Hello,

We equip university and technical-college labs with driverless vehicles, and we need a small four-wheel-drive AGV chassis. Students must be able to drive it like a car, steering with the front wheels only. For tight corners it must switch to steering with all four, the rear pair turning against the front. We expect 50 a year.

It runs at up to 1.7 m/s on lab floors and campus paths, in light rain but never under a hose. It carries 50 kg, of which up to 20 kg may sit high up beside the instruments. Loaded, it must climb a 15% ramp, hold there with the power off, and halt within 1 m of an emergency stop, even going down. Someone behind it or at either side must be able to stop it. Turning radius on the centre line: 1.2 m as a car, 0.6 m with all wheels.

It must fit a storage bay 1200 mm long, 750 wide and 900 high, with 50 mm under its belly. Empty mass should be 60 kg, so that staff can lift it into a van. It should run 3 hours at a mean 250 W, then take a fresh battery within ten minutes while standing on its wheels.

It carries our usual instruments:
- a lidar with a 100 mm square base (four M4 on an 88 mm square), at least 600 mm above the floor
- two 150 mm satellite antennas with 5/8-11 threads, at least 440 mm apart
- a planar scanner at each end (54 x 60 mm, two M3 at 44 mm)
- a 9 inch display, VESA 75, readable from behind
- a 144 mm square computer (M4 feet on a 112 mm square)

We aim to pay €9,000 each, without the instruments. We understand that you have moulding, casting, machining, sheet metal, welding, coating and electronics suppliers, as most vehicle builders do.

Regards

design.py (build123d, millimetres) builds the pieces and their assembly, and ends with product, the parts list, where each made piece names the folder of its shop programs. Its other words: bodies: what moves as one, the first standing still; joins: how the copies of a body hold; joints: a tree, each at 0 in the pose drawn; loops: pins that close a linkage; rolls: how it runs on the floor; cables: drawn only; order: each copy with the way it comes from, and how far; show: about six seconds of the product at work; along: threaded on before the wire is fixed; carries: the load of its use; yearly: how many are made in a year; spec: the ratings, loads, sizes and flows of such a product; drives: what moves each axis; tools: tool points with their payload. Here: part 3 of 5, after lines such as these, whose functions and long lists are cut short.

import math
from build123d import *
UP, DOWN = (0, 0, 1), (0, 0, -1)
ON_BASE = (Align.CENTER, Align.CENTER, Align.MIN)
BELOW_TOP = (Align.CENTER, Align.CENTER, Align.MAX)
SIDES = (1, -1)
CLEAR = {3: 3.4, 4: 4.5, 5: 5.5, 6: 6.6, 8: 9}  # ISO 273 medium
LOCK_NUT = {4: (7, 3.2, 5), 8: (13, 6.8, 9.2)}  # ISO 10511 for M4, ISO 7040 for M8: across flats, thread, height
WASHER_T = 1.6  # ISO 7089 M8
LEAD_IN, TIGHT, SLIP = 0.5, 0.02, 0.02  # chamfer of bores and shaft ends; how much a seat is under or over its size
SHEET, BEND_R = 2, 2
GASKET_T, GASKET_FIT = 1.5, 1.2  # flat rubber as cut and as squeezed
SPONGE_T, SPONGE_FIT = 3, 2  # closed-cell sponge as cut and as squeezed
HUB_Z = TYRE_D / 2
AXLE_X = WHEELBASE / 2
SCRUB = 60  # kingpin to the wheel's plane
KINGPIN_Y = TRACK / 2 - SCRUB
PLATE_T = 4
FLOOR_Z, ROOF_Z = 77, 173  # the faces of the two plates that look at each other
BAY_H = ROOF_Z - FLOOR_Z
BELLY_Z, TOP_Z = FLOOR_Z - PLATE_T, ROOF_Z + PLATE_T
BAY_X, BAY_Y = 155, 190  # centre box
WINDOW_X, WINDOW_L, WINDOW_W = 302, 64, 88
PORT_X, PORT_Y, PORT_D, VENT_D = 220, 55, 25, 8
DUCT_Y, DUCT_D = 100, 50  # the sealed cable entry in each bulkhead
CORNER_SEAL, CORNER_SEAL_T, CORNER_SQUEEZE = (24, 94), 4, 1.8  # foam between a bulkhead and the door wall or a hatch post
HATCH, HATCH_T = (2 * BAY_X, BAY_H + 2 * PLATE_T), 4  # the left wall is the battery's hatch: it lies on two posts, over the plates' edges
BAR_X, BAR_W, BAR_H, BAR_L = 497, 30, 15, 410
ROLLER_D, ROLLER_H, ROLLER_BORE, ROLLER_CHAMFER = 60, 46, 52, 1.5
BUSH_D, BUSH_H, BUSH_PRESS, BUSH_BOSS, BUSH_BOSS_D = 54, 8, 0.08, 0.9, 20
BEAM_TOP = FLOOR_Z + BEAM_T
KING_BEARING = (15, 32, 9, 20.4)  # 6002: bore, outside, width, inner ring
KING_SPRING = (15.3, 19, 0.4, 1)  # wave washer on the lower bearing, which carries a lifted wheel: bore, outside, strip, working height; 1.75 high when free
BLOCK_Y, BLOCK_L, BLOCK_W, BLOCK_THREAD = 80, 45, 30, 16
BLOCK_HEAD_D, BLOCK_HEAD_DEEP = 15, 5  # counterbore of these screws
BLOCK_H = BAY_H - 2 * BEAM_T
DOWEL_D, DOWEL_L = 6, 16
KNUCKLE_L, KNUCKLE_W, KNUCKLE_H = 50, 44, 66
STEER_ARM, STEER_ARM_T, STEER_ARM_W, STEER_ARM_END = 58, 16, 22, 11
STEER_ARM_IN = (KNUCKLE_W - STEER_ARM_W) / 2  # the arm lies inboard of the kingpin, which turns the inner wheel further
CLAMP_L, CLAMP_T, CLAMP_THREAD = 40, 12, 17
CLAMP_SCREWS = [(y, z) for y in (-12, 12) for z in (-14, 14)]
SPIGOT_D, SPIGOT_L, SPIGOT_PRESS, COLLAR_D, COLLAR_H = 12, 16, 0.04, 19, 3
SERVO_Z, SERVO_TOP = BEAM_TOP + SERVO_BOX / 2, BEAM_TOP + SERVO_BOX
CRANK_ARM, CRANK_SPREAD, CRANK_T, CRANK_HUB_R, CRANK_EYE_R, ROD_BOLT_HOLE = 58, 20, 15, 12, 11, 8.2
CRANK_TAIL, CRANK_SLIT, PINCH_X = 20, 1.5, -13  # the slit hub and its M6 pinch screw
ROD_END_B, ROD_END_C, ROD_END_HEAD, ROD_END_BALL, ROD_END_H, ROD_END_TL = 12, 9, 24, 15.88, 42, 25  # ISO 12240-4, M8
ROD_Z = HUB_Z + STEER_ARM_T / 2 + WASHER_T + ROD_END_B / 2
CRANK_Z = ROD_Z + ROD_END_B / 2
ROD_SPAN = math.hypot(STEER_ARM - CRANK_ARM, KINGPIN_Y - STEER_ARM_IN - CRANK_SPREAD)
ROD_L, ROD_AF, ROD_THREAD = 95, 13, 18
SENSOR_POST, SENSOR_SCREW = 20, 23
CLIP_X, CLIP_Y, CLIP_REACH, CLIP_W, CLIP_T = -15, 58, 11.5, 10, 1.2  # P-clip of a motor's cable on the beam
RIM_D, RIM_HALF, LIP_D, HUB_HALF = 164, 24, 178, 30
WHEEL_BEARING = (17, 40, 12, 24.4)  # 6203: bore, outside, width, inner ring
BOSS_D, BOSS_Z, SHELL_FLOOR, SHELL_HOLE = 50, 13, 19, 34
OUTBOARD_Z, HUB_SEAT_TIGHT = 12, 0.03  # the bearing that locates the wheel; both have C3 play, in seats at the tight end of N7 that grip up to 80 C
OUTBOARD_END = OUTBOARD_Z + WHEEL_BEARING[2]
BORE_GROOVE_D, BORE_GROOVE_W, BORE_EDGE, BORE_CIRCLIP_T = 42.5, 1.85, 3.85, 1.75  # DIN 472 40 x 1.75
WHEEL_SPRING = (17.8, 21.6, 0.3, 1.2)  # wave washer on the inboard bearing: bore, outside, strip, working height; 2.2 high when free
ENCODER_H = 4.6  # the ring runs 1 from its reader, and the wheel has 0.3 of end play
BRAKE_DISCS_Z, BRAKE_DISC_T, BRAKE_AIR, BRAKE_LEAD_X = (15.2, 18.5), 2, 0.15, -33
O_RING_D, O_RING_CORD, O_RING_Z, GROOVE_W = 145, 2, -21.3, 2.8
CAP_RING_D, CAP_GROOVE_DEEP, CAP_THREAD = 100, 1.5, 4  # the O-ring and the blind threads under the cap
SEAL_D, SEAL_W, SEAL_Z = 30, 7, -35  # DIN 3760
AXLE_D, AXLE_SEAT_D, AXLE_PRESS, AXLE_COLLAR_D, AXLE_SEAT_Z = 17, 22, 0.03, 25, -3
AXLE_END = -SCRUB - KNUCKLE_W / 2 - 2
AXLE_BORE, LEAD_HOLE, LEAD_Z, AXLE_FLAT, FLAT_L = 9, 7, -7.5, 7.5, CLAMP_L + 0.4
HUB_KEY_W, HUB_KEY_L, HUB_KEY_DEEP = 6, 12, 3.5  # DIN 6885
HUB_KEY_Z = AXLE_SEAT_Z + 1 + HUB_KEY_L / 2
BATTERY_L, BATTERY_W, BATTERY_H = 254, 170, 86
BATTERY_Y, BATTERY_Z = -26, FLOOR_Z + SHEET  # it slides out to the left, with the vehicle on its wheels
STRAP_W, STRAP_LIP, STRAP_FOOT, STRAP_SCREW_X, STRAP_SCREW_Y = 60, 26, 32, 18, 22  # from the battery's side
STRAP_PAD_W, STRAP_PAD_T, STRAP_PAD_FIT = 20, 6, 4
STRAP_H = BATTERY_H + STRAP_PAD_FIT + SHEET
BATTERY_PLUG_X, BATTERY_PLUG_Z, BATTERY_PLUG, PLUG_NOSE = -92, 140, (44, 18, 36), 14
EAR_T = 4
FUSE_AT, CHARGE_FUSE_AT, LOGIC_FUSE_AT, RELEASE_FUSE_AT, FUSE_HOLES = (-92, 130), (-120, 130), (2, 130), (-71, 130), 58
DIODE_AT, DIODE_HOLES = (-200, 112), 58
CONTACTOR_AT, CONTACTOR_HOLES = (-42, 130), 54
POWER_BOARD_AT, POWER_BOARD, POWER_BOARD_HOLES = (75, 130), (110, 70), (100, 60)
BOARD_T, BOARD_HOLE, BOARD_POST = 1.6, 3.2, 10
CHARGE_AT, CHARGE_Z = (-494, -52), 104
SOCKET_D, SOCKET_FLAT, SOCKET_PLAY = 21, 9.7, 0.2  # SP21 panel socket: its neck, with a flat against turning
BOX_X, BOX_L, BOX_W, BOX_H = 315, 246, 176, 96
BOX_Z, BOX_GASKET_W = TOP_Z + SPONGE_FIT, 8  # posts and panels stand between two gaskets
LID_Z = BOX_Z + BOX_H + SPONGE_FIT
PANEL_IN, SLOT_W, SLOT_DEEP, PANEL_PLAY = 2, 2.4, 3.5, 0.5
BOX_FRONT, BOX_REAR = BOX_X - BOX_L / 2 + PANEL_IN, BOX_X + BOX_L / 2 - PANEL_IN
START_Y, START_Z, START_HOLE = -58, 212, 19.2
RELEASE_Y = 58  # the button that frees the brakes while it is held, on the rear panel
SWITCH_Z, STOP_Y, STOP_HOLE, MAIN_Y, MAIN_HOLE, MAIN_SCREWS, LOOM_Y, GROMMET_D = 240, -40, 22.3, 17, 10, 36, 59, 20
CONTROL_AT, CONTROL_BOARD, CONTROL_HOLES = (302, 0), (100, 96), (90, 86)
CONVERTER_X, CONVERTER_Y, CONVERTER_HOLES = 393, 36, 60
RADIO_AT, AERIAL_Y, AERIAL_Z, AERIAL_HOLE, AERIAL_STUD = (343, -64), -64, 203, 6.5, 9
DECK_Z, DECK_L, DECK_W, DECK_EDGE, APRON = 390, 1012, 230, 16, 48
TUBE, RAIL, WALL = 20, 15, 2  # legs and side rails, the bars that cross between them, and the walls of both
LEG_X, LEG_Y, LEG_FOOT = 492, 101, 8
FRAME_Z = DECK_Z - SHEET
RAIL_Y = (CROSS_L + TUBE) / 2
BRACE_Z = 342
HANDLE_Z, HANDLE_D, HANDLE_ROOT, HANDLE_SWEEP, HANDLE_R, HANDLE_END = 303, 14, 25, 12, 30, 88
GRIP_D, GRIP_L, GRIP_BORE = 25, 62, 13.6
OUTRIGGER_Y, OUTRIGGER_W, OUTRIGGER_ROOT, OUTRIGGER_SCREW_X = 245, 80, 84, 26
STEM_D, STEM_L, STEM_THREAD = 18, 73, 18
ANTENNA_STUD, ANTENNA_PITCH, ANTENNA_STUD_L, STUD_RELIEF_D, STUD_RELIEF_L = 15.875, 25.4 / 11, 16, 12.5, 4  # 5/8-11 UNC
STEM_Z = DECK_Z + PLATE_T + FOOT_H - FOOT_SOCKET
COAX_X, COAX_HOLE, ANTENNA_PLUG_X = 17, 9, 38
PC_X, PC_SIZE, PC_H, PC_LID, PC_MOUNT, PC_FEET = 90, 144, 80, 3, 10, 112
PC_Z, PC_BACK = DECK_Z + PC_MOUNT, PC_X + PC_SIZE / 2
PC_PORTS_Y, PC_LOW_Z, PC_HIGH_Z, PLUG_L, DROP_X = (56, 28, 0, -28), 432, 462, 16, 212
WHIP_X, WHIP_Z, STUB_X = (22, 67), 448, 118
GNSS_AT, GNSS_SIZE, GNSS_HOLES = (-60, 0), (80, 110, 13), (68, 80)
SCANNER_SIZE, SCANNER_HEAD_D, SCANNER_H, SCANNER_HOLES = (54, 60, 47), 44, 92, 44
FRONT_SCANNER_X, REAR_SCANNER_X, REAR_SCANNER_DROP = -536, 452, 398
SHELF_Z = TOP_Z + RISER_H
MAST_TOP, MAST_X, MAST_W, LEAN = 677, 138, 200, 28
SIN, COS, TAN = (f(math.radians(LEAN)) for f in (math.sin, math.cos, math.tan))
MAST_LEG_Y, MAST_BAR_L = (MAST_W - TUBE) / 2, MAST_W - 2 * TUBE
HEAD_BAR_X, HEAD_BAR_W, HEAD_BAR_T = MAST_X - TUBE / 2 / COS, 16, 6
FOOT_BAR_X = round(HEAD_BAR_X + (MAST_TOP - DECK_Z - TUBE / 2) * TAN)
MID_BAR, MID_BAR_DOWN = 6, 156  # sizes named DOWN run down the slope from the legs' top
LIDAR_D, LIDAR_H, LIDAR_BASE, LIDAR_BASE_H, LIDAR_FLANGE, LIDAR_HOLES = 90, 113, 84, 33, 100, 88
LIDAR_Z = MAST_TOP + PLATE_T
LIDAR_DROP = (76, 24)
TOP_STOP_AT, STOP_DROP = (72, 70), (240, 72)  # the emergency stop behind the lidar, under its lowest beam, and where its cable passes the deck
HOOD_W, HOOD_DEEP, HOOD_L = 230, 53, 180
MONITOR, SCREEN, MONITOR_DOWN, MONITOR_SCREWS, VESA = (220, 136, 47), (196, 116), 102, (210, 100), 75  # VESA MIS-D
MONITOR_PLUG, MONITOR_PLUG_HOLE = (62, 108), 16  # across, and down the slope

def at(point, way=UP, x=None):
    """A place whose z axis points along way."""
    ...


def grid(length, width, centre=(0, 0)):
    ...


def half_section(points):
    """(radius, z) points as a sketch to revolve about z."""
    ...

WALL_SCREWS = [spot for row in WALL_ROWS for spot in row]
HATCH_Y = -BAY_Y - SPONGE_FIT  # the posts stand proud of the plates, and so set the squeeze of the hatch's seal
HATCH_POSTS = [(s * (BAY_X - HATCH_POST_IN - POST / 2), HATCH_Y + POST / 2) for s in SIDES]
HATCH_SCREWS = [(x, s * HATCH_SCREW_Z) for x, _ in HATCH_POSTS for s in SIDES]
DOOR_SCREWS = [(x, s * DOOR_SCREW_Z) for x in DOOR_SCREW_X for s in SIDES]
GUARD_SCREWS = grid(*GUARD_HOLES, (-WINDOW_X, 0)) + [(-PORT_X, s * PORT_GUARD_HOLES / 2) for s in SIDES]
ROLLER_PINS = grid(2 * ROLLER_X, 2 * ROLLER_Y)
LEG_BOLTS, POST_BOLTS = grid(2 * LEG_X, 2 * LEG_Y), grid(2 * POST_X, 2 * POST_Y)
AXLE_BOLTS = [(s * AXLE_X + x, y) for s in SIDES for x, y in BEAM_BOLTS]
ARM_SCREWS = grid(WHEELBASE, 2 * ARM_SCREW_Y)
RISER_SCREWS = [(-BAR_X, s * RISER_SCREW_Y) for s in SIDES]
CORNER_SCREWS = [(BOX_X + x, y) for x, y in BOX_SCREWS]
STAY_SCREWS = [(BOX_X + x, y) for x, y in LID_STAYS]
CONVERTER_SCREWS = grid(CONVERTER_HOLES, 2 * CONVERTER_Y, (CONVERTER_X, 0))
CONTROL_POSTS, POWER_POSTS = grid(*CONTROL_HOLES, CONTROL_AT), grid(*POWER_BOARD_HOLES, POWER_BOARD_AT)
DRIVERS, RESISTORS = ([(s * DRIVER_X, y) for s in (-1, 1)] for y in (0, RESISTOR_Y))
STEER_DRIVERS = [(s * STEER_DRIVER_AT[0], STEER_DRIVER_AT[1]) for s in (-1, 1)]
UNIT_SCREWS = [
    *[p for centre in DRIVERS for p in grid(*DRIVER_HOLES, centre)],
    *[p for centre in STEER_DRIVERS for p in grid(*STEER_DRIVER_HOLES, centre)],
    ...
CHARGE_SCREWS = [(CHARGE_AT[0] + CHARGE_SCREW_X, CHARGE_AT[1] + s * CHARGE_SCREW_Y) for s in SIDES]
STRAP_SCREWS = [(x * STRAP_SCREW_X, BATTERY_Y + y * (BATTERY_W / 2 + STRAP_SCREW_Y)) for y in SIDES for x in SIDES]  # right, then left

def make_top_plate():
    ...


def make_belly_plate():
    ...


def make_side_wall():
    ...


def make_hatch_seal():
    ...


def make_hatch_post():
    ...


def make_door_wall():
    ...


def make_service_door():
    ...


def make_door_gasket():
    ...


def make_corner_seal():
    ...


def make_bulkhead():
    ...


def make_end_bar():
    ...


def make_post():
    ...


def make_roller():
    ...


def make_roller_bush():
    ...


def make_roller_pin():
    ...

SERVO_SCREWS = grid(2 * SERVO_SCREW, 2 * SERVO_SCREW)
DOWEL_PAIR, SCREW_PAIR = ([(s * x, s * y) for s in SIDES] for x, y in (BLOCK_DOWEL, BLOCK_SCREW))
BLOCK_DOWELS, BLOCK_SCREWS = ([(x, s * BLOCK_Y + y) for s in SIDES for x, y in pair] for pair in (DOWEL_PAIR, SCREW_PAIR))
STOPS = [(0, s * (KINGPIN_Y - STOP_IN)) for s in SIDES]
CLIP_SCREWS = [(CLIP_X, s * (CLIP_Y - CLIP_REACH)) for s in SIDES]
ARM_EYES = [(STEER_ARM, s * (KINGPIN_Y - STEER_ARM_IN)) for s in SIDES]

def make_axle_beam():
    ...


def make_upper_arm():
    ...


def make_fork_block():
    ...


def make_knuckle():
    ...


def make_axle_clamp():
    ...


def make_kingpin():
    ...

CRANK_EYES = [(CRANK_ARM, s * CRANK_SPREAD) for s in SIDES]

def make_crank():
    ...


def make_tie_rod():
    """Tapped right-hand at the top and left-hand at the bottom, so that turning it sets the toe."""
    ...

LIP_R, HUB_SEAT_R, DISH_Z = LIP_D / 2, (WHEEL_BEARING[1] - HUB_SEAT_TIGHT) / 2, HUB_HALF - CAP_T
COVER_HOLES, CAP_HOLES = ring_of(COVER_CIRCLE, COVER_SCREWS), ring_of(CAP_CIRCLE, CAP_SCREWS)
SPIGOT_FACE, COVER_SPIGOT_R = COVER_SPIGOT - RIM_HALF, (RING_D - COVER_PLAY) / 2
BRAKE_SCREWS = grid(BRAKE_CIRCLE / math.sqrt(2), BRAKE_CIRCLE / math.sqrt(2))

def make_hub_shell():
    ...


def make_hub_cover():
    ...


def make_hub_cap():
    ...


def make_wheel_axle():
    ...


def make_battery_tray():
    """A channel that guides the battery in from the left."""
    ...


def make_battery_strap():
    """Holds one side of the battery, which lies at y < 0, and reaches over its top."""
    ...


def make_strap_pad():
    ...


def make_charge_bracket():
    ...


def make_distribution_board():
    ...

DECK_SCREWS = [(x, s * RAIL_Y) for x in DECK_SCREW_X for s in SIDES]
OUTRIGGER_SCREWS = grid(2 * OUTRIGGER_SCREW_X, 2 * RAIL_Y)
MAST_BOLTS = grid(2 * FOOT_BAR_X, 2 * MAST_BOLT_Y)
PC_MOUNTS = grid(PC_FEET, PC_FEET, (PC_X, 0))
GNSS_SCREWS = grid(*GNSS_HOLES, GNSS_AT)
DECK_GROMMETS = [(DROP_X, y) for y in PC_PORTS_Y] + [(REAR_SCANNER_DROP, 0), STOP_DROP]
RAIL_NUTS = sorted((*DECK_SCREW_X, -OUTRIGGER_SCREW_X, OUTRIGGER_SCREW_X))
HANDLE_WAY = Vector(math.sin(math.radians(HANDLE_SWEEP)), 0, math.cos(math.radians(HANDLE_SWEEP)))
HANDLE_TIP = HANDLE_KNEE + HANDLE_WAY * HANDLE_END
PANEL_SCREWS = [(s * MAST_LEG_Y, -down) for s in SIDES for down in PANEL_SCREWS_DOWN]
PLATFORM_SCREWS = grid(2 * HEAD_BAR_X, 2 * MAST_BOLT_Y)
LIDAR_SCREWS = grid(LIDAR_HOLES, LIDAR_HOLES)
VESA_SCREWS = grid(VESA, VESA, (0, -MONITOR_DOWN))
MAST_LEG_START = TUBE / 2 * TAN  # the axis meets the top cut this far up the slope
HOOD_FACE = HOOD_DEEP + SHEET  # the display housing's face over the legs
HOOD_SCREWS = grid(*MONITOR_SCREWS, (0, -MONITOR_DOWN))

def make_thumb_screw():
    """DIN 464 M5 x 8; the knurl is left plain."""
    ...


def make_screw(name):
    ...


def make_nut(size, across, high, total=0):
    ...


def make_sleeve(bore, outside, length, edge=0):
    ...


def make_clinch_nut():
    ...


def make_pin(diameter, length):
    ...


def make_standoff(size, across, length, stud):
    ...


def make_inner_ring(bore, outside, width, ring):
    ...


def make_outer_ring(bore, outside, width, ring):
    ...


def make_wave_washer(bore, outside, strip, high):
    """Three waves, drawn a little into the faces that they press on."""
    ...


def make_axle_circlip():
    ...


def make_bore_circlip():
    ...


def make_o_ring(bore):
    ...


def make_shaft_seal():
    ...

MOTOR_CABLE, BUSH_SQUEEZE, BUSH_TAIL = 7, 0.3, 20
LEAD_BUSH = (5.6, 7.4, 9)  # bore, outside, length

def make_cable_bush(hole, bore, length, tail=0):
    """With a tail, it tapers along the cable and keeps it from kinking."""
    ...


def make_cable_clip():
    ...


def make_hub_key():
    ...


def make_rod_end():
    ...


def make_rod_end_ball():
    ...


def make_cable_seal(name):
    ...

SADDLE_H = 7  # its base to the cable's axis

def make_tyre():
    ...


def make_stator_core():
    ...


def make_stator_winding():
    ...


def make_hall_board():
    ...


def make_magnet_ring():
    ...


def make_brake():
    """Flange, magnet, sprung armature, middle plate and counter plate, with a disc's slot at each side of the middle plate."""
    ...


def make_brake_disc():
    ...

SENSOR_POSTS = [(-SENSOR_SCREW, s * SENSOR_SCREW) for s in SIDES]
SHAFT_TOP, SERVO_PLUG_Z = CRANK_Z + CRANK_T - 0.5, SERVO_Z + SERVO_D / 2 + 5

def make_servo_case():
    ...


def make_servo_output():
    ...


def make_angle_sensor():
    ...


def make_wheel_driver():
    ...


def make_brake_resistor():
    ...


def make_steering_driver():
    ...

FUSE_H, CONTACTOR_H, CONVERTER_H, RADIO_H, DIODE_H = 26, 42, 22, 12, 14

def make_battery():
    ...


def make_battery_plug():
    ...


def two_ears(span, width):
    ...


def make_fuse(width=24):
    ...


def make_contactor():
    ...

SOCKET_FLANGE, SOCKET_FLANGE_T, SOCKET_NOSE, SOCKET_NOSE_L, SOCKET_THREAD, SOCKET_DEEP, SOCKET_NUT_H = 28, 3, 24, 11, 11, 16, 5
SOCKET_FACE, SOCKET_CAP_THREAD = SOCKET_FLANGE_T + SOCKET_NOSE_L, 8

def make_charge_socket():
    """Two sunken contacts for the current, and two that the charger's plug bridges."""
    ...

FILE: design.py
def make_socket_cap():
    """Screwed down on the seal in its floor."""
    with BuildPart() as cap:
        with Locations((0, 0, -SOCKET_CAP_THREAD)):
            Cylinder(SOCKET_FLANGE / 2, SOCKET_CAP_THREAD + 4, align=ON_BASE)
        chamfer(cap.edges().group_by(Axis.Z)[-1], 1)
        with PolarLocations(SOCKET_FLANGE / 2 + 0.7, 12):
            Cylinder(1.5, 4 * SOCKET_CAP_THREAD, mode=Mode.SUBTRACT)
        Cylinder(SOCKET_NOSE / 2, SOCKET_CAP_THREAD, align=BELOW_TOP, mode=Mode.SUBTRACT)
    return cap.part


def make_socket_nut():
    with BuildPart() as nut:
        with BuildSketch():
            RegularPolygon(SOCKET_D / 2 + 2.5, 6, major_radius=False)
            Circle(SOCKET_D / 2, mode=Mode.SUBTRACT)
        extrude(amount=SOCKET_NUT_H)
    return nut.part


def make_charge_diode():
    with BuildPart() as diode:
        extrude(two_ears(DIODE_HOLES, 14), EAR_T)
        with BuildSketch():
            RectangleRounded(26, 44, 3)
        extrude(amount=DIODE_H)
    return diode.part


STOP_D, STOP_THREAD, STOP_COLLAR, STOP_COLLAR_H, STOP_HEAD, STOP_HEAD_H, STOP_RISE, STOP_TRAVEL, STOP_DEEP = 22, 13, 29.5, 11, 40, 19, 39, 5, 24
STOP_NUT, STOP_NUT_H = 29, 6
START_D, START_THREAD, START_HEAD, START_HEAD_H, START_BUTTON, START_TRAVEL, START_DEEP, START_TAB = 19, 16, 22, 2, 14.5, 2.5, 30, 7
MAIN_DEEP = 30


def make_stop_body():
    with BuildPart() as body:
        Cylinder(STOP_COLLAR / 2, STOP_COLLAR_H, align=ON_BASE)
        fillet(body.edges().group_by(Axis.Z)[-1], 1.2)
        Cylinder(STOP_D / 2, STOP_THREAD, align=BELOW_TOP)
        with Locations((0, 0, STOP_COLLAR_H)):
            Hole(0.41 * STOP_D + 0.15, STOP_TRAVEL + 1)
    return body.part


def make_stop_head():
    with BuildPart() as head:
        with Locations((0, 0, STOP_RISE)):
            Cylinder(STOP_HEAD / 2, STOP_HEAD_H, align=BELOW_TOP)
        fillet(head.edges().group_by(Axis.Z)[-1], STOP_HEAD_H / 2)
        fillet(head.edges().group_by(Axis.Z)[0], 1.5)
        with Locations((0, 0, STOP_COLLAR_H - 0.8)):
            Cylinder(0.41 * STOP_D, STOP_RISE - STOP_COLLAR_H - 2, align=ON_BASE)
        with BuildSketch(Plane.XY.offset(STOP_RISE)):  # arrows that show the way to turn
            for angle in (0, 120, 240):
                SlotArc(CenterArc((0, 0), 0.19 * STOP_HEAD, angle, 60), 0.035 * STOP_HEAD)
            with PolarLocations(0.19 * STOP_HEAD, 3):
                RegularPolygon(0.07 * STOP_HEAD, 3, rotation=30)
        extrude(amount=-0.7, mode=Mode.SUBTRACT)
    return head.part


def make_stop_nut():
    with BuildPart() as nut:
        with BuildSketch(Plane.XY.offset(-SHEET)):
            Circle(STOP_NUT / 2)
            with PolarLocations(STOP_NUT / 2, 12):
                Circle(0.05 * STOP_NUT, mode=Mode.SUBTRACT)
            Circle(STOP_D / 2, mode=Mode.SUBTRACT)
        extrude(amount=-STOP_NUT_H)
    return nut.part


def make_stop_contacts():
    with BuildPart() as contacts:
        with Locations((0, 0, -STOP_THREAD)):
            Box(STOP_COLLAR, STOP_COLLAR, STOP_DEEP - STOP_THREAD, align=BELOW_TOP)
        fillet(contacts.edges().filter_by(Axis.Z), 6)
        with Locations((0, 0, -STOP_DEEP)), GridLocations(14, 14, 2, 2):
            Box(4.5, 4.5, 8, mode=Mode.SUBTRACT)  # wire entries
    return contacts.part


def make_button_body(lit):
    with BuildPart() as body:
        Cylinder(START_HEAD / 2, START_HEAD_H, align=ON_BASE)
        chamfer(body.edges().sort_by(Axis.Z)[-1], 0.8)
        Cylinder(START_D / 2, START_THREAD, align=BELOW_TOP)
        Cylinder(START_D / 2 - 1, START_DEEP, align=BELOW_TOP)
        with Locations((0, 0, -START_DEEP)), GridLocations(4.75, 0, 3, 1):  # solder tabs
            Box(0.5, 2.8, START_TAB, align=BELOW_TOP)
            with Locations((0, 0, 2 - START_TAB)):
                Cylinder(0.6, 1, rotation=(0, 90, 0), mode=Mode.SUBTRACT)
        if lit:
            with Locations((0, 0, -START_DEEP)), GridLocations(0, 11, 1, 2):  # the lamp's tabs
                Box(2.8, 0.5, START_TAB, align=BELOW_TOP)
        with Locations((0, 0, START_HEAD_H)):
            Hole(START_BUTTON / 2 + 0.1, 2.6 + START_TRAVEL)
    return body.part


def make_button():
    with BuildPart() as button:
        with Locations((0, 0, START_HEAD_H + 0.3)):
            Cylinder(START_BUTTON / 2, 2.8, align=BELOW_TOP)
        fillet(button.edges().sort_by(Axis.Z)[-1], 0.25)
    return button.part


def make_button_nut():
    with BuildPart() as nut:
        with BuildSketch(Plane.XY.offset(-SHEET)):
            RegularPolygon(START_HEAD / 2, 6, major_radius=False)
            Circle(START_D / 2 + 0.04, mode=Mode.SUBTRACT)
        extrude(amount=-3)
    return nut.part


def make_switch_plate():
    with BuildPart() as plate:
        with BuildSketch():
            RectangleRounded(48, 48, 3)
            Circle(4, mode=Mode.SUBTRACT)
            with GridLocations(MAIN_SCREWS, MAIN_SCREWS, 2, 2):
                Circle(CLEAR[4] / 2, mode=Mode.SUBTRACT)
        extrude(amount=4)
    return plate.part


def make_switch_body():
    with BuildPart() as body:
        with BuildSketch(Plane.XY.offset(-SHEET)):
            RectangleRounded(44, 44, 3)
        extrude(amount=SHEET - MAIN_DEEP)
        with Locations((0, 0, -SHEET)):
            Hole(3, 6)
            with GridLocations(MAIN_SCREWS, MAIN_SCREWS, 2, 2):
                Hole(4 / 2, 12)
    return body.part


def make_switch_knob():
    with BuildPart() as knob:
        with Locations((0, 0, 4.2)):
            Cylinder(14.5, 4, align=ON_BASE)
            Cylinder(2.9, 11.5, align=BELOW_TOP)
        with BuildSketch(Plane.XY.offset(8)):
            SlotOverall(34, 8, rotation=90)
        extrude(amount=16)
    return knob.part


# ================================================================ bought: computer and sensors
def make_grip():
    with BuildPart() as grip:
        with Locations((0, 0, 5)):
            Cylinder(GRIP_D / 2, GRIP_L, align=BELOW_TOP)
        fillet(grip.edges().group_by(Axis.Z)[-1], 6)
        chamfer(grip.edges().group_by(Axis.Z)[0], 4)
        Cylinder(GRIP_BORE / 2, GRIP_L, align=BELOW_TOP, mode=Mode.SUBTRACT)
    return grip.part


SMA_D, SMA_L, WHIP_OUT = 6, 7, 13  # aerial sockets


def make_computer():
    with BuildPart() as computer:
        with BuildSketch():
            RectangleRounded(PC_SIZE, PC_SIZE, 4)
        extrude(amount=PC_H - PC_LID)
        plugs = [(y, PC_LOW_Z) for y in PC_PORTS_Y] + [(y, PC_HIGH_Z) for y in PC_PORTS_Y[:2]]
        with Locations(*[at((PC_SIZE / 2, y, z - PC_Z), (1, 0, 0)) for y, z in plugs]):
            Cylinder(7.5, PLUG_L, align=ON_BASE)  # keyed M12 plugs
        with Locations(*[at((x - PC_X, PC_SIZE / 2, WHIP_Z - PC_Z), (0, 1, 0)) for x in WHIP_X]):
            Cylinder(SMA_D / 2, SMA_L, align=ON_BASE)
        with GridLocations(PC_FEET, PC_FEET, 2, 2):
            Hole(4 / 2, 12)
    return computer.part


def make_computer_lid():
    """The bare aluminium plate that takes the processor's heat."""
    with BuildPart() as lid:
        with BuildSketch(Plane.XY.offset(PC_H)):
            RectangleRounded(PC_SIZE, PC_SIZE, 4)
        extrude(amount=-PC_LID)
        chamfer(lid.edges().group_by(Axis.Z)[-1], 1.5)
        with Locations((STUB_X - PC_X, 0, PC_H)):
            Cylinder(SMA_D / 2, SMA_L, align=ON_BASE)
    return lid.part


def make_rubber_mount():
    with BuildPart() as mount:
        Cylinder(7.5, PC_MOUNT, align=ON_BASE)
        with Locations((0, 0, PC_MOUNT / 2)):
            Cylinder(4 / 2, PC_MOUNT + 20)
    return mount.part


def make_whip_aerial():
    with BuildPart() as whip:
        Cylinder(4.5, WHIP_OUT, align=ON_BASE)
        with Locations(at((0, -6, WHIP_OUT), (0, 1, 0))):
            Cylinder(4, 76, align=ON_BASE)
        Hole(SMA_D / 2, SMA_L + 0.5)
    return whip.part


def make_stub_aerial():
    with BuildPart() as stub:
        Cylinder(8, 14, align=ON_BASE)
        fillet(stub.edges().group_by(Axis.Z)[-1], 3)
        Hole(SMA_D / 2, SMA_L + 0.5)
    return stub.part


ANTENNA_R, ANTENNA_H, ANTENNA_PLUG_Z = 75, 52, -6


def make_antenna():
    with BuildPart() as antenna:
        with BuildSketch(Plane.XZ):
            with BuildLine():
                Polyline((0, ANTENNA_H), (0, ANTENNA_STUD_L + 3), (ANTENNA_STUD / 2, ANTENNA_STUD_L + 3), (ANTENNA_STUD / 2, 0), (13, 0), (15, 6), (31, 11), (31, 17), (ANTENNA_R - 6, 22), (ANTENNA_R, 26), (ANTENNA_R, 32))
                EllipticalCenterArc((0, 32), ANTENNA_R, ANTENNA_H - 32, start_angle=0, arc_size=90)
            make_face()
        revolve(axis=Axis.Z)
        with Locations((ANTENNA_PLUG_X, 0, ANTENNA_PLUG_Z)):
            Cylinder(5, 28, align=ON_BASE)  # TNC plug
    return antenna.part


def make_gnss_receiver():
    with BuildPart() as receiver:
        Box(*GNSS_SIZE, align=BELOW_TOP)
        fillet(receiver.edges().filter_by(Axis.Z), 4)
        with GridLocations(*GNSS_HOLES, 2, 2):
            Hole(3 / 2, 8)
    return receiver.part


def make_scanner():
    with BuildPart() as scanner:
        with BuildSketch():
            RectangleRounded(*SCANNER_SIZE[:2], 4)
        extrude(amount=SCANNER_SIZE[2])
        r, base = SCANNER_HEAD_D / 2, SCANNER_SIZE[2]
        revolve(half_section([(0, base), (r + 2, base), (r + 2, base + 10), (r, base + 12), (r - 1, SCANNER_H - 10), (r, SCANNER_H - 10), (r, SCANNER_H - 1), (r - 1, SCANNER_H), (0, SCANNER_H)]), Axis.Z)
        with GridLocations(0, SCANNER_HOLES, 1, 2):
            Hole(3 / 2, 8)
    return scanner.part


def make_lidar_base():
    with BuildPart() as base:
        with BuildSketch():
            RectangleRounded(LIDAR_FLANGE, LIDAR_FLANGE, 6)
            with Locations(*LIDAR_SCREWS):
                Circle(CLEAR[4] / 2, mode=Mode.SUBTRACT)
        extrude(amount=PLATE_T)
        with BuildSketch():
            RectangleRounded(LIDAR_BASE, LIDAR_BASE, 12)
        extrude(amount=LIDAR_BASE_H)
        chamfer(base.edges().group_by(Axis.Z)[-1], 1)
    return base.part


def make_lidar_hood():
    with BuildPart() as hood:
        with Locations((0, 0, LIDAR_BASE_H)):
            Cylinder(LIDAR_D / 2, LIDAR_H - LIDAR_BASE_H, align=ON_BASE)
        fillet(hood.edges().group_by(Axis.Z)[-1], 2)
        chamfer(hood.edges().group_by(Axis.Z)[0], 4)
    return hood.part


MONITOR_BOSS = HOOD_DEEP - SHEET - MONITOR[2]
MONITOR_PLUG_L = 16

def make_monitor():
    """From the display plate's face."""
    with BuildPart() as monitor:
        with Locations((0, -MONITOR_DOWN)):
            Box(VESA + 14, VESA + 14, MONITOR_BOSS, align=ON_BASE)
        with Locations((0, -MONITOR_DOWN, MONITOR_BOSS)):
            Box(*MONITOR, align=ON_BASE)
        with Locations((MONITOR_PLUG[0], -MONITOR_PLUG[1], MONITOR_BOSS)):
            Cylinder(MONITOR_PLUG_HOLE / 2 - 1, MONITOR_PLUG_L, align=BELOW_TOP)
        with Locations(*VESA_SCREWS):
            Hole(4 / 2, 10)
        with Locations(*[(x, y, MONITOR_BOSS + MONITOR[2]) for x, y in HOOD_SCREWS]):
            Hole(3 / 2, 8)
    return monitor.part


def make_monitor_glass():
    with BuildPart() as glass:
        with BuildSketch(Plane.XY.offset(MONITOR_BOSS + MONITOR[2])):
            with Locations((0, -MONITOR_DOWN)):
                RectangleRounded(SCREEN[0] - 2, SCREEN[1] - 2, 2)
        extrude(amount=1.2)
    return glass.part


# ================================================================ where every copy stands
def on(points, z, way=UP):
    return [at((x, y, z), way, (1, 0, 0)) for x, y in points]


def within(frames, *places):
    return [frame * place for frame in frames for place in places]


CORNERS = ("front right", "front left", "rear left", "rear right")
ENDS = (Location(), Rot(0, 0, 180))
AXLES = [end * Pos(-AXLE_X, 0, 0) for end in ENDS]
KNUCKLES = within(AXLES, Pos(0, KINGPIN_Y, HUB_Z), Pos(0, -KINGPIN_Y, HUB_Z) * Rot(180, 0, 0))
WHEELS = within(KNUCKLES, Pos(0, SCRUB, 0) * Rot(-90, 0, 0))
KING_ENDS = within(KNUCKLES, Pos(0, 0, KNUCKLE_H / 2), Rot(180, 0, 0) * Pos(0, 0, KNUCKLE_H / 2))
KING_BEARINGS = [end * Pos(0, 0, COLLAR_H + (KING_SPRING[3] if end.position.Z < HUB_Z else 0)) for end in KING_ENDS]
BLOCKS = within(AXLES, Pos(0, BLOCK_Y, HUB_Z), Pos(0, -BLOCK_Y, HUB_Z))
UPPER_ARMS = within(AXLES, *[end * Pos(0, KINGPIN_Y, ROOF_Z) * Rot(0, 180, 0) for end in ENDS])
ROD_WAYS = [Vector(STEER_ARM - CRANK_ARM, s * (KINGPIN_Y - STEER_ARM_IN - CRANK_SPREAD), 0).normalized() for s in SIDES]
RODS = within(AXLES, *[at(Vector(x, y, ROD_Z) + way * ROD_SPAN / 2, way, Vector(UP).cross(way)) for (x, y), way in zip(CRANK_EYES, ROD_WAYS)])
TURNED_RODS = within(RODS, Rot(0, 180, 0))  # their z points to the crank, where the thread is left-handed
ROLLER_Z = [HUB_Z + s * (ROLLER_H / 2 + BUSH_BOSS) - (BAY_H / 2 - ROLLER_H - 2 * BUSH_BOSS) for s in (-1, 1)]
ROLLERS = [Pos(x, y, z) for x, y in ROLLER_PINS for z in ROLLER_Z]
DOOR_WALL, HATCH_FACE = (at((0, y, HUB_Z), (0, -1, 0), (1, 0, 0)) for y in (BAY_Y, HATCH_Y))
BULKHEADS = [at((-s * BAY_X, 0, HUB_Z), (s, 0, 0), (0, 1, 0)) for s in SIDES]
DOOR_FACE = at((0, BAY_Y, HUB_Z), (0, 1, 0), (1, 0, 0))
STRAPS = within([Pos(0, BATTERY_Y, BATTERY_Z)], *[end * Pos(0, BATTERY_W / 2, 0) for end in ENDS])  # right, left
BOX_FRONT_FACE = at((BOX_FRONT, 0, BOX_Z), (-1, 0, 0), (0, -1, 0))
BOX_REAR_FACE = at((BOX_REAR, 0, BOX_Z), (1, 0, 0), (0, 1, 0))
START, STOP, MAIN = BOX_FRONT_FACE * Pos(-START_Y, START_Z - BOX_Z), BOX_REAR_FACE * Pos(STOP_Y, SWITCH_Z - BOX_Z), BOX_REAR_FACE * Pos(MAIN_Y, SWITCH_Z - BOX_Z)
TOP_STOP, AERIAL = Pos(*TOP_STOP_AT, LIDAR_Z), BOX_REAR_FACE * Pos(AERIAL_Y, AERIAL_Z - BOX_Z)
RELEASE = BOX_REAR_FACE * Pos(RELEASE_Y, START_Z - BOX_Z)
CHARGE_FACE = at((*CHARGE_AT, CHARGE_Z), (-1, 0, 0), (0, -1, 0))
RAIL_Z = FRAME_Z - RAIL / 2
HANDLES = [at((x, y + math.copysign(TUBE / 2, y), HANDLE_Z), (0, math.copysign(1, y), 0), (math.copysign(1, x), 0, 0)) for x, y in LEG_BOLTS]
OUTRIGGERS = within(ENDS, Pos(0, OUTRIGGER_Y, DECK_Z))
SLOPES = within(ENDS, at((MAST_X, 0, MAST_TOP), (COS, 0, SIN), (0, 1, 0)))  # rear, front
MONITOR_AT = SLOPES[0] * Pos(0, 0, SHEET)
SCANNERS = [Pos(FRONT_SCANNER_X, 0, SHELF_Z + PLATE_T), Pos(REAR_SCANNER_X, 0, DECK_Z)]
ALONG_Y = lambda x, z: at((x, 0, z), (0, 1, 0), (-1, 0, 0))  # a tube across the vehicle, its +y side up
UNDER_DECK_Z, UNDER_RAIL_Z, LEG_CABLE_X, MAST_CABLE_IN = FRAME_Z - RAIL - SADDLE_H, FRAME_Z - TUBE - 4, LEG_X - TUBE / 2 - SADDLE_H, 12  # cable runs

PLACES = {
    "Belly plate": [Pos(0, 0, BELLY_Z)],
    "Top plate": [Pos(0, 0, ROOF_Z)],
    "Side wall": [HATCH_FACE],
    "Hatch seal": [HATCH_FACE],
    "Hatch post": on(HATCH_POSTS, HUB_Z),
    "Hatch screw": within([HATCH_FACE], *on(HATCH_SCREWS, HATCH_T)),
    "Door wall": [DOOR_WALL],
    "Door nut": within([DOOR_WALL], *on(DOOR_SCREWS, SHEET)),
    "Door gasket": [DOOR_FACE * Pos(0, 0, GASKET_FIT - GASKET_T)],
    "Service door": [DOOR_FACE * Pos(0, 0, GASKET_FIT)],
    "Door screw": within([DOOR_FACE], *on(DOOR_SCREWS, GASKET_FIT + SHEET)),
    "Corner seal": within(BULKHEADS, *[Pos(s * (BAY_Y - SHEET + CORNER_SQUEEZE - CORNER_SEAL[0] / 2), 0, SHEET) for s in SIDES]),
    "Bulkhead": BULKHEADS,
    "Wall nut": [p for z, way in ((FLOOR_Z + SHEET, UP), (ROOF_Z - SHEET, DOWN)) for p in on(WALL_SCREWS, z, way)],
    "Belly screw": on(WALL_SCREWS + HATCH_POSTS, BELLY_Z, DOWN),
    "Top screw": on(WALL_SCREWS + HATCH_POSTS + ARM_SCREWS, TOP_Z),
    "Bulkhead grommet": [at((SHEET - BAY_X, DUCT_Y, HUB_Z), (1, 0, 0), (0, 1, 0))],
    "Rear bulkhead grommet": [at((BAY_X, DUCT_Y, HUB_Z), (1, 0, 0), (0, 1, 0))],
    "End bar": within(ENDS, Pos(BAR_X, 0, ROOF_Z - BAR_H)),
    "Post": on(POST_BOLTS + LEG_BOLTS, FLOOR_Z),
    "Washer": on(POST_BOLTS + LEG_BOLTS, BELLY_Z, DOWN),
    "Post bolt": on(POST_BOLTS, BELLY_Z - WASHER_T, DOWN),
    "Leg bolt": on(LEG_BOLTS, BELLY_Z - WASHER_T, DOWN),
    "Roller pin": on(ROLLER_PINS, HUB_Z),
    "Roller": ROLLERS,
    "Roller bush": within(ROLLERS, Pos(0, 0, ROLLER_H / 2), Rot(180, 0, 0) * Pos(0, 0, ROLLER_H / 2)),
    "Pin screw": on(ROLLER_PINS, BELLY_Z, DOWN) + on(ROLLER_PINS, TOP_Z),
    "Axle beam": within(AXLES, Pos(0, 0, FLOOR_Z)),
    "Axle bolt": on(AXLE_BOLTS, BELLY_Z, DOWN),
    "Fork block": BLOCKS,
    "Dowel": within(BLOCKS, *[place for s in SIDES for place in on(DOWEL_PAIR, s * (BLOCK_H - DOWEL_L) / 2, (0, 0, s))]),
    "Lower block screw": within(AXLES, *on(BLOCK_SCREWS, FLOOR_Z + BLOCK_HEAD_DEEP, DOWN)),
    "Upper block screw": within(AXLES, *on(BLOCK_SCREWS, ROOF_Z - BLOCK_HEAD_DEEP)),
    "Upper arm": UPPER_ARMS,
    "Steering stop": within(AXLES, *on(STOPS, BEAM_TOP)),
    "Knuckle": KNUCKLES,
    "Kingpin": KING_ENDS,
    "Kingpin spring": [end * Pos(0, 0, COLLAR_H) for end in KING_ENDS if end.position.Z < HUB_Z],
    "Kingpin bearing inner": KING_BEARINGS,
    "Kingpin bearing outer": KING_BEARINGS,
    "Axle clamp": within(KNUCKLES, at((-AXLE_FLAT, 0, 0), (-1, 0, 0), (0, 1, 0))),
    "Clamp screw": within(KNUCKLES, *[at((-AXLE_FLAT - CLAMP_T, y, z), (-1, 0, 0)) for y, z in CLAMP_SCREWS]),
    "Steering servo": AXLES,
    "Servo output": AXLES,
    "Servo screw": within(AXLES, *on(SERVO_SCREWS, FLOOR_Z, DOWN)),
    "Crank": within(AXLES, Pos(0, 0, CRANK_Z)),
    "Pinch screw": within(AXLES, at((PINCH_X, CRANK_HUB_R, CRANK_Z + CRANK_T / 2), (0, 1, 0))),
    "Sensor magnet": within(AXLES, Pos(0, 0, SHAFT_TOP - 1.5)),
    "Sensor post": within(AXLES, *on(SENSOR_POSTS, SERVO_TOP)),
    "Angle sensor": within(AXLES, Pos(0, 0, SERVO_TOP + SENSOR_POST)),
    "Sensor screw": within(AXLES, *on(SENSOR_POSTS, SERVO_TOP + SENSOR_POST + 2.5)),
    "Tie rod": RODS,
    "Rod end": within(RODS, Pos(0, 0, ROD_SPAN / 2)),
    "Rod end ball": within(RODS, Pos(0, 0, ROD_SPAN / 2)),
    "Jam nut": within(RODS, Pos(0, 0, ROD_L / 2)),
    "Left-hand rod end": within(TURNED_RODS, Pos(0, 0, ROD_SPAN / 2)),
    "Left-hand rod end ball": within(TURNED_RODS, Pos(0, 0, ROD_SPAN / 2)),
    "Left-hand jam nut": within(TURNED_RODS, Pos(0, 0, ROD_L / 2)),
    "Arm bolt": within(AXLES, *on(ARM_EYES, CRANK_Z)),
    "Arm washer": within(AXLES, *on(ARM_EYES, HUB_Z + STEER_ARM_T / 2)),
    "Arm nut washer": within(AXLES, *on(ARM_EYES, HUB_Z - STEER_ARM_T / 2, DOWN)),
    "Arm nut": within(AXLES, *on(ARM_EYES, HUB_Z - STEER_ARM_T / 2 - WASHER_T, DOWN)),
    "Cable clip": within(AXLES, *[at((CLIP_X, s * CLIP_Y, BEAM_TOP), UP, (0, -s, 0)) for s in SIDES]),
    "Clip screw": within(AXLES, *on(CLIP_SCREWS, BEAM_TOP + 2 * CLIP_T)),
    "Crank bolt": within(AXLES, *on(CRANK_EYES, CRANK_Z + CRANK_T)),
    "Crank nut": within(AXLES, *on(CRANK_EYES, CRANK_Z - ROD_END_B, DOWN)),
    "Wheel axle": WHEELS,
    "Cable bush": within(WHEELS, Pos(0, 0, AXLE_END)),
    "Lead bush": within(WHEELS, at((-AXLE_BORE / 2, 0, LEAD_Z), (-1, 0, 0))),
    "Stator key": within(WHEELS, at((HUB_KEY_DEEP - AXLE_SEAT_D / 2, 0, HUB_KEY_Z), (-1, 0, 0), UP)),
    "Stator core": WHEELS,
    "Stator winding": WHEELS,
    "Hall board": WHEELS,
    "Brake": WHEELS,
    "Brake disc": within(WHEELS, *[Pos(0, 0, z) for z in BRAKE_DISCS_Z]),
    "Brake screw": within(WHEELS, *on(BRAKE_SCREWS, AXLE_SEAT_Z, DOWN)),
    "Axle circlip": within(WHEELS, Pos(0, 0, OUTBOARD_END)),
    "Bore circlip": within(WHEELS, Pos(0, 0, OUTBOARD_Z - BORE_CIRCLIP_T)),
    "Wheel spring": within(WHEELS, Pos(0, 0, -BOSS_Z)),
    "Wheel bearing inner": within(WHEELS, Pos(0, 0, OUTBOARD_Z), Rot(180, 0, 0) * Pos(0, 0, BOSS_Z)),
    "Wheel bearing outer": within(WHEELS, Pos(0, 0, OUTBOARD_Z), Rot(180, 0, 0) * Pos(0, 0, BOSS_Z)),
    "Hub shell": WHEELS,
    "Magnet ring": WHEELS,
    "Tyre": WHEELS,
    "Hub cover": WHEELS,
    "Encoder ring": within(WHEELS, Pos(0, 0, SPIGOT_FACE)),
    "Cover O-ring": within(WHEELS, Pos(0, 0, O_RING_Z)),
    "Shaft seal": within(WHEELS, Pos(0, 0, SEAL_Z + 0.5)),
    "Cover screw": within(WHEELS, *on(COVER_HOLES, -HUB_HALF, DOWN)),
    "Cap O-ring": within(WHEELS, Pos(0, 0, DISH_Z - CAP_GROOVE_DEEP / 2)),
    "Hub cap": within(WHEELS, Pos(0, 0, DISH_Z)),
    "Cap screw": within(WHEELS, *on(CAP_HOLES, HUB_HALF)),
    "Battery tray": [Pos(0, 0, FLOOR_Z)],
    "Battery": [Pos(0, BATTERY_Y, BATTERY_Z)],
    "Battery plug": [at((BATTERY_PLUG_X, BATTERY_Y + BATTERY_W / 2, BATTERY_PLUG_Z), (0, 1, 0), (1, 0, 0))],
    "Battery strap": STRAPS,
    "Strap pad": within(STRAPS, Pos(0, STRAP_PAD_W / 2 - STRAP_LIP, STRAP_H - SHEET), at((0, STRAP_PAD_FIT, BATTERY_H - STRAP_PAD_W), (0, 1, 0), (1, 0, 0))),
    "Tray screw": on(STRAP_SCREWS[:2], BATTERY_Z + SHEET),
    "Thumb screw": on(STRAP_SCREWS[2:], BATTERY_Z + SHEET),
    "Wheel driver": [Pos(x, y, FLOOR_Z) * end for (x, y), end in zip(DRIVERS, ENDS[::-1])],
    "Brake resistor": [Pos(x, y, FLOOR_Z) * Rot(0, 0, 90) for x, y in RESISTORS],
    "Steering driver": [Pos(x, y, FLOOR_Z) * end for (x, y), end in zip(STEER_DRIVERS, ENDS)],
    "Main fuse": on([FUSE_AT], FLOOR_Z),
    "Charge fuse": on([CHARGE_FUSE_AT], FLOOR_Z),
    "Logic fuse": on([LOGIC_FUSE_AT], FLOOR_Z),
    "Release fuse": on([RELEASE_FUSE_AT], FLOOR_Z),
    "Charge diode": [Pos(*DIODE_AT, FLOOR_Z) * Rot(0, 0, 90)],
    "Contactor": on([CONTACTOR_AT], FLOOR_Z),
    "Unit screw": on(UNIT_SCREWS, FLOOR_Z + EAR_T),
    "Bracket screw": on(CHARGE_SCREWS, FLOOR_Z + SHEET),
    "Distribution board": on([POWER_BOARD_AT], FLOOR_Z + BOARD_POST),
    "Board post": on(POWER_POSTS, FLOOR_Z) + on(CONTROL_POSTS, TOP_Z),
    "Board screw": on(POWER_POSTS, FLOOR_Z + BOARD_POST + BOARD_T) + on(CONTROL_POSTS, TOP_Z + BOARD_POST + BOARD_T),
    "Charge bracket": on([CHARGE_AT], FLOOR_Z),
    "Charge socket": [CHARGE_FACE],
    "Socket cap": [CHARGE_FACE * Pos(0, 0, SOCKET_FACE)],
    "Socket nut": [CHARGE_FACE * at((0, 0, -SHEET), DOWN, (1, 0, 0))],
    "Window guard": [Pos(-WINDOW_X, 0, ROOF_Z - SHEET)],
    "Port guard": [Pos(-PORT_X, 0, ROOF_Z - SHEET)],
    "Guard screw": on(GUARD_SCREWS, ROOF_Z - SHEET, DOWN),
    "Port grommet": on([(PORT_X, PORT_Y)], TOP_Z),
    "Left port grommet": on([(PORT_X, -PORT_Y)], TOP_Z),
    "Control board": on([CONTROL_AT], TOP_Z + BOARD_POST),
    "Computer converter": [Pos(CONVERTER_X, -CONVERTER_Y, TOP_Z) * Rot(0, 0, 90)],
    "Sensor converter": [Pos(CONVERTER_X, CONVERTER_Y, TOP_Z) * Rot(0, 0, 90)],
    "Converter screw": on(CONVERTER_SCREWS, TOP_Z + EAR_T),
    "Radio receiver": on([RADIO_AT], TOP_Z),
    "Radio aerial": [AERIAL],
    "Aerial nut": [AERIAL * at((0, 0, -SHEET), DOWN)],
    "Box gasket": [Pos(BOX_X, 0, TOP_Z), Pos(BOX_X, 0, LID_Z - SPONGE_T)],
    "Gasket stop": on(CORNER_SCREWS, TOP_Z) + on(CORNER_SCREWS, LID_Z - SPONGE_FIT),
    "Lid stay": on(STAY_SCREWS, TOP_Z),
    "Stay screw": on(STAY_SCREWS, ROOF_Z, DOWN),
    "Box corner": [Pos(BOX_X + x * BOX_L / 2, y * BOX_W / 2, BOX_Z) * Rot(0, 0, 90 * k) for k, (x, y) in enumerate(((-1, -1), (1, -1), (1, 1), (-1, 1)))],
    "Corner screw": on(CORNER_SCREWS, ROOF_Z, DOWN),
    "Box side": [at((BOX_X, s * (BOX_W / 2 - PANEL_IN), BOX_Z), (0, s, 0), (-s, 0, 0)) for s in SIDES],
    "Box front": [BOX_FRONT_FACE],
    "Box rear": [BOX_REAR_FACE],
    "Box lid": [Pos(BOX_X, 0, LID_Z)],
    "Lid screw": on(CORNER_SCREWS + STAY_SCREWS, LID_Z + SHEET),
    "Start button body": [START],
    "Start button": [START],
    "Start button nut": [START],
    "Release button body": [RELEASE],
    "Release button": [RELEASE],
    "Release button nut": [RELEASE],
    "Emergency stop body": [STOP, TOP_STOP],
    "Emergency stop head": [STOP, TOP_STOP],
    "Emergency stop nut": [STOP, TOP_STOP * Pos(0, 0, SHEET - PLATE_T)],
    "Emergency stop contacts": [STOP, TOP_STOP],
    "Main switch plate": [MAIN],
    "Main switch body": [MAIN],
    "Main switch knob": [MAIN],
    "Switch screw": within([MAIN], *on(grid(MAIN_SCREWS, MAIN_SCREWS), 4)),
    "Loom grommet": [BOX_REAR_FACE * Pos(LOOM_Y, SWITCH_Z - BOX_Z)],
    "Small grommet": on(DECK_GROMMETS, DECK_Z),
    "Leg foot": on(LEG_BOLTS, TOP_Z),
    "Deck leg": on(LEG_BOLTS, TOP_Z + LEG_FOOT),
    "Deck rail": [at((0, s * RAIL_Y, FRAME_Z - TUBE / 2), (1, 0, 0), (0, 1, 0)) for s in SIDES],
    "Rail nut": on([(x, s * RAIL_Y) for s in SIDES for x in RAIL_NUTS], FRAME_Z),
    "Deck bar": [ALONG_Y(s * (LEG_X + (TUBE - RAIL) / 2 - WALL), z) for s in SIDES for z in (RAIL_Z, BRACE_Z)],
    "Mast bearer": [ALONG_Y(s * FOOT_BAR_X, RAIL_Z) for s in SIDES],
    "Handle": HANDLES,
    "Grip": within(HANDLES, at(HANDLE_TIP, HANDLE_WAY)),
    "Deck": [Pos(0, 0, DECK_Z) * Rot(180, 0, 0)],
    "Deck screw": on(DECK_SCREWS, DECK_Z),
    "Outrigger": OUTRIGGERS,
    "Outrigger screw": on(OUTRIGGER_SCREWS, DECK_Z + PLATE_T),
    "Coax bush": within(OUTRIGGERS, Pos(0, -COAX_X)),
    "Antenna foot": within(OUTRIGGERS, Pos(0, 0, PLATE_T)),
    "Antenna stem": within(OUTRIGGERS, Pos(0, 0, STEM_Z - DECK_Z)),
    "Stem bolt": within(OUTRIGGERS, Rot(180, 0, 0)),
    "Antenna": [Pos(0, s * OUTRIGGER_Y, STEM_Z + STEM_L) for s in SIDES],
    "Satellite receiver": on([GNSS_AT], FRAME_Z),
    "Receiver screw": on(GNSS_SCREWS, DECK_Z),
    "Computer": [Pos(PC_X, 0, PC_Z)],
    "Computer lid": [Pos(PC_X, 0, PC_Z)],
    "Rubber mount": on(PC_MOUNTS, DECK_Z),
    "Mount nut": on(PC_MOUNTS, FRAME_Z, DOWN),
    "Whip aerial": [at((x, PC_SIZE / 2, WHIP_Z), (0, 1, 0), (-1, 0, 0)) for x in WHIP_X],
    "Stub aerial": [Pos(STUB_X, 0, PC_Z + PC_H)],
    "Scanner riser": [Pos(-BAR_X, 0, TOP_Z)],
    "Scanner shelf": [Pos(-BAR_X, 0, SHELF_Z)],
    "Riser screw": on(RISER_SCREWS, SHELF_Z + PLATE_T),
    "Scanner": SCANNERS,
    "Scanner screw": [unit * at((0, s * SCANNER_HOLES / 2, -under), DOWN) for unit, under in zip(SCANNERS, (PLATE_T, SHEET)) for s in SIDES],
    "Mast leg": within(SLOPES, *[at((s * MAST_LEG_Y, MAST_LEG_START, -TUBE / 2), (0, -1, 0), (1, 0, 0)) for s in SIDES]),
    "Leg nut": within(SLOPES, *on(PANEL_SCREWS, 0)),
    "Mast foot bar": [ALONG_Y(s * FOOT_BAR_X, DECK_Z + TUBE / 2) for s in SIDES],
    "Mast head bar": within(ENDS, Pos(HEAD_BAR_X, 0, MAST_TOP)),
    "Mast middle bar": within(SLOPES, Pos(0, -MID_BAR_DOWN, 0)),
    "Mast bolt": on(MAST_BOLTS, DECK_Z + WALL),
    "Mast panel": SLOPES[1:],
    "Display plate": SLOPES[:1],
    "Panel screw": within(SLOPES, *on(PANEL_SCREWS, SHEET)),
    "Monitor": [MONITOR_AT],
    "Monitor glass": [MONITOR_AT],
    "Monitor screw": within(SLOPES[:1], *on(VESA_SCREWS, 0, DOWN)),
    "Display housing": [SLOPES[0] * Pos(0, 0, HOOD_FACE) * Rot(0, 180, 0)],
    "Housing screw": within(SLOPES[:1], *on(HOOD_SCREWS, HOOD_FACE)),
    "Lidar platform": [Pos(0, 0, MAST_TOP)],
    "Platform screw": on(PLATFORM_SCREWS, LIDAR_Z),
    "Platform grommet": on([LIDAR_DROP], LIDAR_Z),
    "Lidar base": [Pos(0, 0, LIDAR_Z)],
    "Lidar hood": [Pos(0, 0, LIDAR_Z)],
    "Lidar screw": on(LIDAR_SCREWS, LIDAR_Z + PLATE_T),
    "Cable saddle": [
        *[at((s * (LEG_X - TUBE / 2), LEG_Y, HANDLE_Z + 5), (-s, 0, 0), UP) for s in SIDES],
        *on([(-FOOT_BAR_X, PC_PORTS_Y[2]), (FOOT_BAR_X, PC_PORTS_Y[1])], FRAME_Z - RAIL, DOWN),
        SLOPES[0] * at((MAST_BAR_L / 2, -70, -MAST_CABLE_IN), (-1, 0, 0), (0, 1, 0)),
    ],
}


def placed(name, piece):
    return [place * piece for place in PLACES[name]]


if __name__ == "__main__":
    assembly = Compound(children=[
        *placed("Belly plate", make_belly_plate()),  # Belly plate
        *placed("Top plate", make_top_plate()),  # Top plate
        *placed("Side wall", make_side_wall()),  # Side wall
        *placed("Hatch seal", make_hatch_seal()),  # Hatch seal
        *placed("Hatch post", make_hatch_post()),  # Hatch post
        *placed("Hatch screw", make_screw("Hatch screw")),  # Hatch screw
        *placed("Door wall", make_door_wall()),  # Door wall
        *placed("Door nut", make_clinch_nut()),  # Door nut
        *placed("Door gasket", make_door_gasket()),  # Door gasket
        *placed("Service door", make_service_door()),  # Service door
        *placed("Door screw", make_screw("Door screw")),  # Door screw
        *placed("Corner seal", make_corner_seal()),  # Corner seal
        *placed("Bulkhead", make_bulkhead()),  # Bulkhead
        *placed("Wall nut", make_clinch_nut()),  # Wall nut
        *placed("Belly screw", make_screw("Belly screw")),  # Belly screw
        *placed("Top screw", make_screw("Top screw")),  # Top screw
        *placed("Bulkhead grommet", make_cable_seal("Bulkhead grommet")),  # Bulkhead grommet
        *placed("Rear bulkhead grommet", make_cable_seal("Rear bulkhead grommet")),  # Rear bulkhead grommet
        *placed("End bar", make_end_bar()),  # End bar
        *placed("Post", make_post()),  # Post
        *placed("Washer", make_sleeve(8.4, 16, WASHER_T)),  # Washer
        *placed("Post bolt", make_screw("Post bolt")),  # Post bolt
        *placed("Leg bolt", make_screw("Leg bolt")),  # Leg bolt
        *placed("Roller pin", make_roller_pin()),  # Roller pin
        *placed("Roller", make_roller()),  # Roller
        *placed("Roller bush", make_roller_bush()),  # Roller bush
        *placed("Pin screw", make_screw("Pin screw")),  # Pin screw
        *placed("Axle beam", make_axle_beam()),  # Axle beam
        *placed("Axle bolt", make_screw("Axle bolt")),  # Axle bolt
        *placed("Fork block", make_fork_block()),  # Fork block
        *placed("Dowel", make_pin(DOWEL_D, DOWEL_L)),  # Dowel
        *placed("Lower block screw", make_screw("Lower block screw")),  # Lower block screw
        *placed("Upper block screw", make_screw("Upper block screw")),  # Upper block screw
        *placed("Upper arm", make_upper_arm()),  # Upper arm
        *placed("Steering stop", make_screw("Steering stop")),  # Steering stop
        *placed("Knuckle", make_knuckle()),  # Knuckle
        *placed("Kingpin", make_kingpin()),  # Kingpin
        *placed("Kingpin spring", make_wave_washer(*KING_SPRING)),  # Kingpin spring
        *placed("Kingpin bearing inner", make_inner_ring(*KING_BEARING)),  # Kingpin bearing inner
        *placed("Kingpin bearing outer", make_outer_ring(*KING_BEARING)),  # Kingpin bearing outer
        *placed("Axle clamp", make_axle_clamp()),  # Axle clamp
        *placed("Clamp screw", make_screw("Clamp screw")),  # Clamp screw
        *placed("Steering servo", make_servo_case()),  # Steering servo
        *placed("Servo output", make_servo_output()),  # Servo output
        *placed("Servo screw", make_screw("Servo screw")),  # Servo screw
        *placed("Crank", make_crank()),  # Crank
        *placed("Pinch screw", make_screw("Pinch screw")),  # Pinch screw
        *placed("Sensor magnet", make_pin(6, 3)),  # Sensor magnet
        *placed("Sensor post", make_standoff(4, 7, SENSOR_POST, 8)),  # Sensor post
        *placed("Angle sensor", make_angle_sensor()),  # Angle sensor
        *placed("Sensor screw", make_screw("Sensor screw")),  # Sensor screw
        *placed("Tie rod", make_tie_rod()),  # Tie rod
        *placed("Rod end", make_rod_end()),  # Rod end
        *placed("Rod end ball", make_rod_end_ball()),  # Rod end ball
        *placed("Jam nut", make_nut(8, 13, 4)),  # Jam nut
        *placed("Left-hand rod end", make_rod_end()),  # Left-hand rod end
        *placed("Left-hand rod end ball", make_rod_end_ball()),  # Left-hand rod end ball
        *placed("Left-hand jam nut", make_nut(8, 13, 4)),  # Left-hand jam nut
        *placed("Arm bolt", make_screw("Arm bolt")),  # Arm bolt
        *placed("Arm washer", make_sleeve(8.4, 16, WASHER_T)),  # Arm washer
        *placed("Arm nut washer", make_sleeve(8.4, 16, WASHER_T)),  # Arm nut washer
        *placed("Arm nut", make_nut(8, *LOCK_NUT[8])),  # Arm nut
        *placed("Cable clip", make_cable_clip()),  # Cable clip
        *placed("Clip screw", make_screw("Clip screw")),  # Clip screw
        *placed("Crank bolt", make_screw("Crank bolt")),  # Crank bolt
        *placed("Crank nut", make_nut(8, *LOCK_NUT[8])),  # Crank nut
        *placed("Wheel axle", make_wheel_axle()),  # Wheel axle
        *placed("Cable bush", make_cable_bush(AXLE_BORE, MOTOR_CABLE, 10, BUSH_TAIL)),  # Cable bush
        *placed("Lead bush", make_sleeve(*LEAD_BUSH)),  # Lead bush
        *placed("Stator key", make_hub_key()),  # Stator key
        *placed("Stator core", make_stator_core()),  # Stator core

        *placed("Stator winding", make_stator_winding()),  # Stator winding
        *placed("Hall board", make_hall_board()),  # Hall board
        *placed("Brake", make_brake()),  # Brake
        *placed("Brake disc", make_brake_disc()),  # Brake disc
        *placed("Brake screw", make_screw("Brake screw")),  # Brake screw
        *placed("Axle circlip", make_axle_circlip()),  # Axle circlip
        *placed("Bore circlip", make_bore_circlip()),  # Bore circlip
        *placed("Wheel spring", make_wave_washer(*WHEEL_SPRING)),  # Wheel spring
        *placed("Wheel bearing inner", make_inner_ring(*WHEEL_BEARING)),  # Wheel bearing inner
        *placed("Wheel bearing outer", make_outer_ring(*WHEEL_BEARING)),  # Wheel bearing outer
        *placed("Hub shell", make_hub_shell()),  # Hub shell
        *placed("Magnet ring", make_magnet_ring()),  # Magnet ring
        *placed("Tyre", make_tyre()),  # Tyre
        *placed("Hub cover", make_hub_cover()),  # Hub cover
        *placed("Encoder ring", make_sleeve(BOSS_D + 0.06, BOSS_D + 8, ENCODER_H, LEAD_IN)),  # Encoder ring
        *placed("Cover O-ring", make_o_ring(O_RING_D)),  # Cover O-ring
        *placed("Cap O-ring", make_o_ring(CAP_RING_D)),  # Cap O-ring
        *placed("Shaft seal", make_shaft_seal()),  # Shaft seal
        *placed("Cover screw", make_screw("Cover screw")),  # Cover screw
        *placed("Hub cap", make_hub_cap()),  # Hub cap
        *placed("Cap screw", make_screw("Cap screw")),  # Cap screw
        *placed("Battery tray", make_battery_tray()),  # Battery tray
        *placed("Tray screw", make_screw("Tray screw")),  # Tray screw
        *placed("Battery", make_battery()),  # Battery
        *placed("Battery plug", make_battery_plug()),  # Battery plug
        *placed("Battery strap", make_battery_strap()),  # Battery strap
        *placed("Strap pad", make_strap_pad()),  # Strap pad
        *placed("Thumb screw", make_thumb_screw()),  # Thumb screw
        *placed("Wheel driver", make_wheel_driver()),  # Wheel driver
        *placed("Brake resistor", make_brake_resistor()),  # Brake resistor
        *placed("Steering driver", make_steering_driver()),  # Steering driver
        *placed("Main fuse", make_fuse()),  # Main fuse
        *placed("Charge fuse", make_fuse()),  # Charge fuse
        *placed("Logic fuse", make_fuse()),  # Logic fuse
        *placed("Release fuse", make_fuse(14)),  # Release fuse
        *placed("Charge diode", make_charge_diode()),  # Charge diode
        *placed("Contactor", make_contactor()),  # Contactor
        *placed("Unit screw", make_screw("Unit screw")),  # Unit screw
        *placed("Distribution board", make_distribution_board()),  # Distribution board
        *placed("Board post", make_standoff(3, 5.5, BOARD_POST, PLATE_T)),  # Board post
        *placed("Board screw", make_screw("Board screw")),  # Board screw
        *placed("Charge bracket", make_charge_bracket()),  # Charge bracket
        *placed("Charge socket", make_charge_socket()),  # Charge socket
        *placed("Socket cap", make_socket_cap()),  # Socket cap
        *placed("Socket nut", make_socket_nut()),  # Socket nut
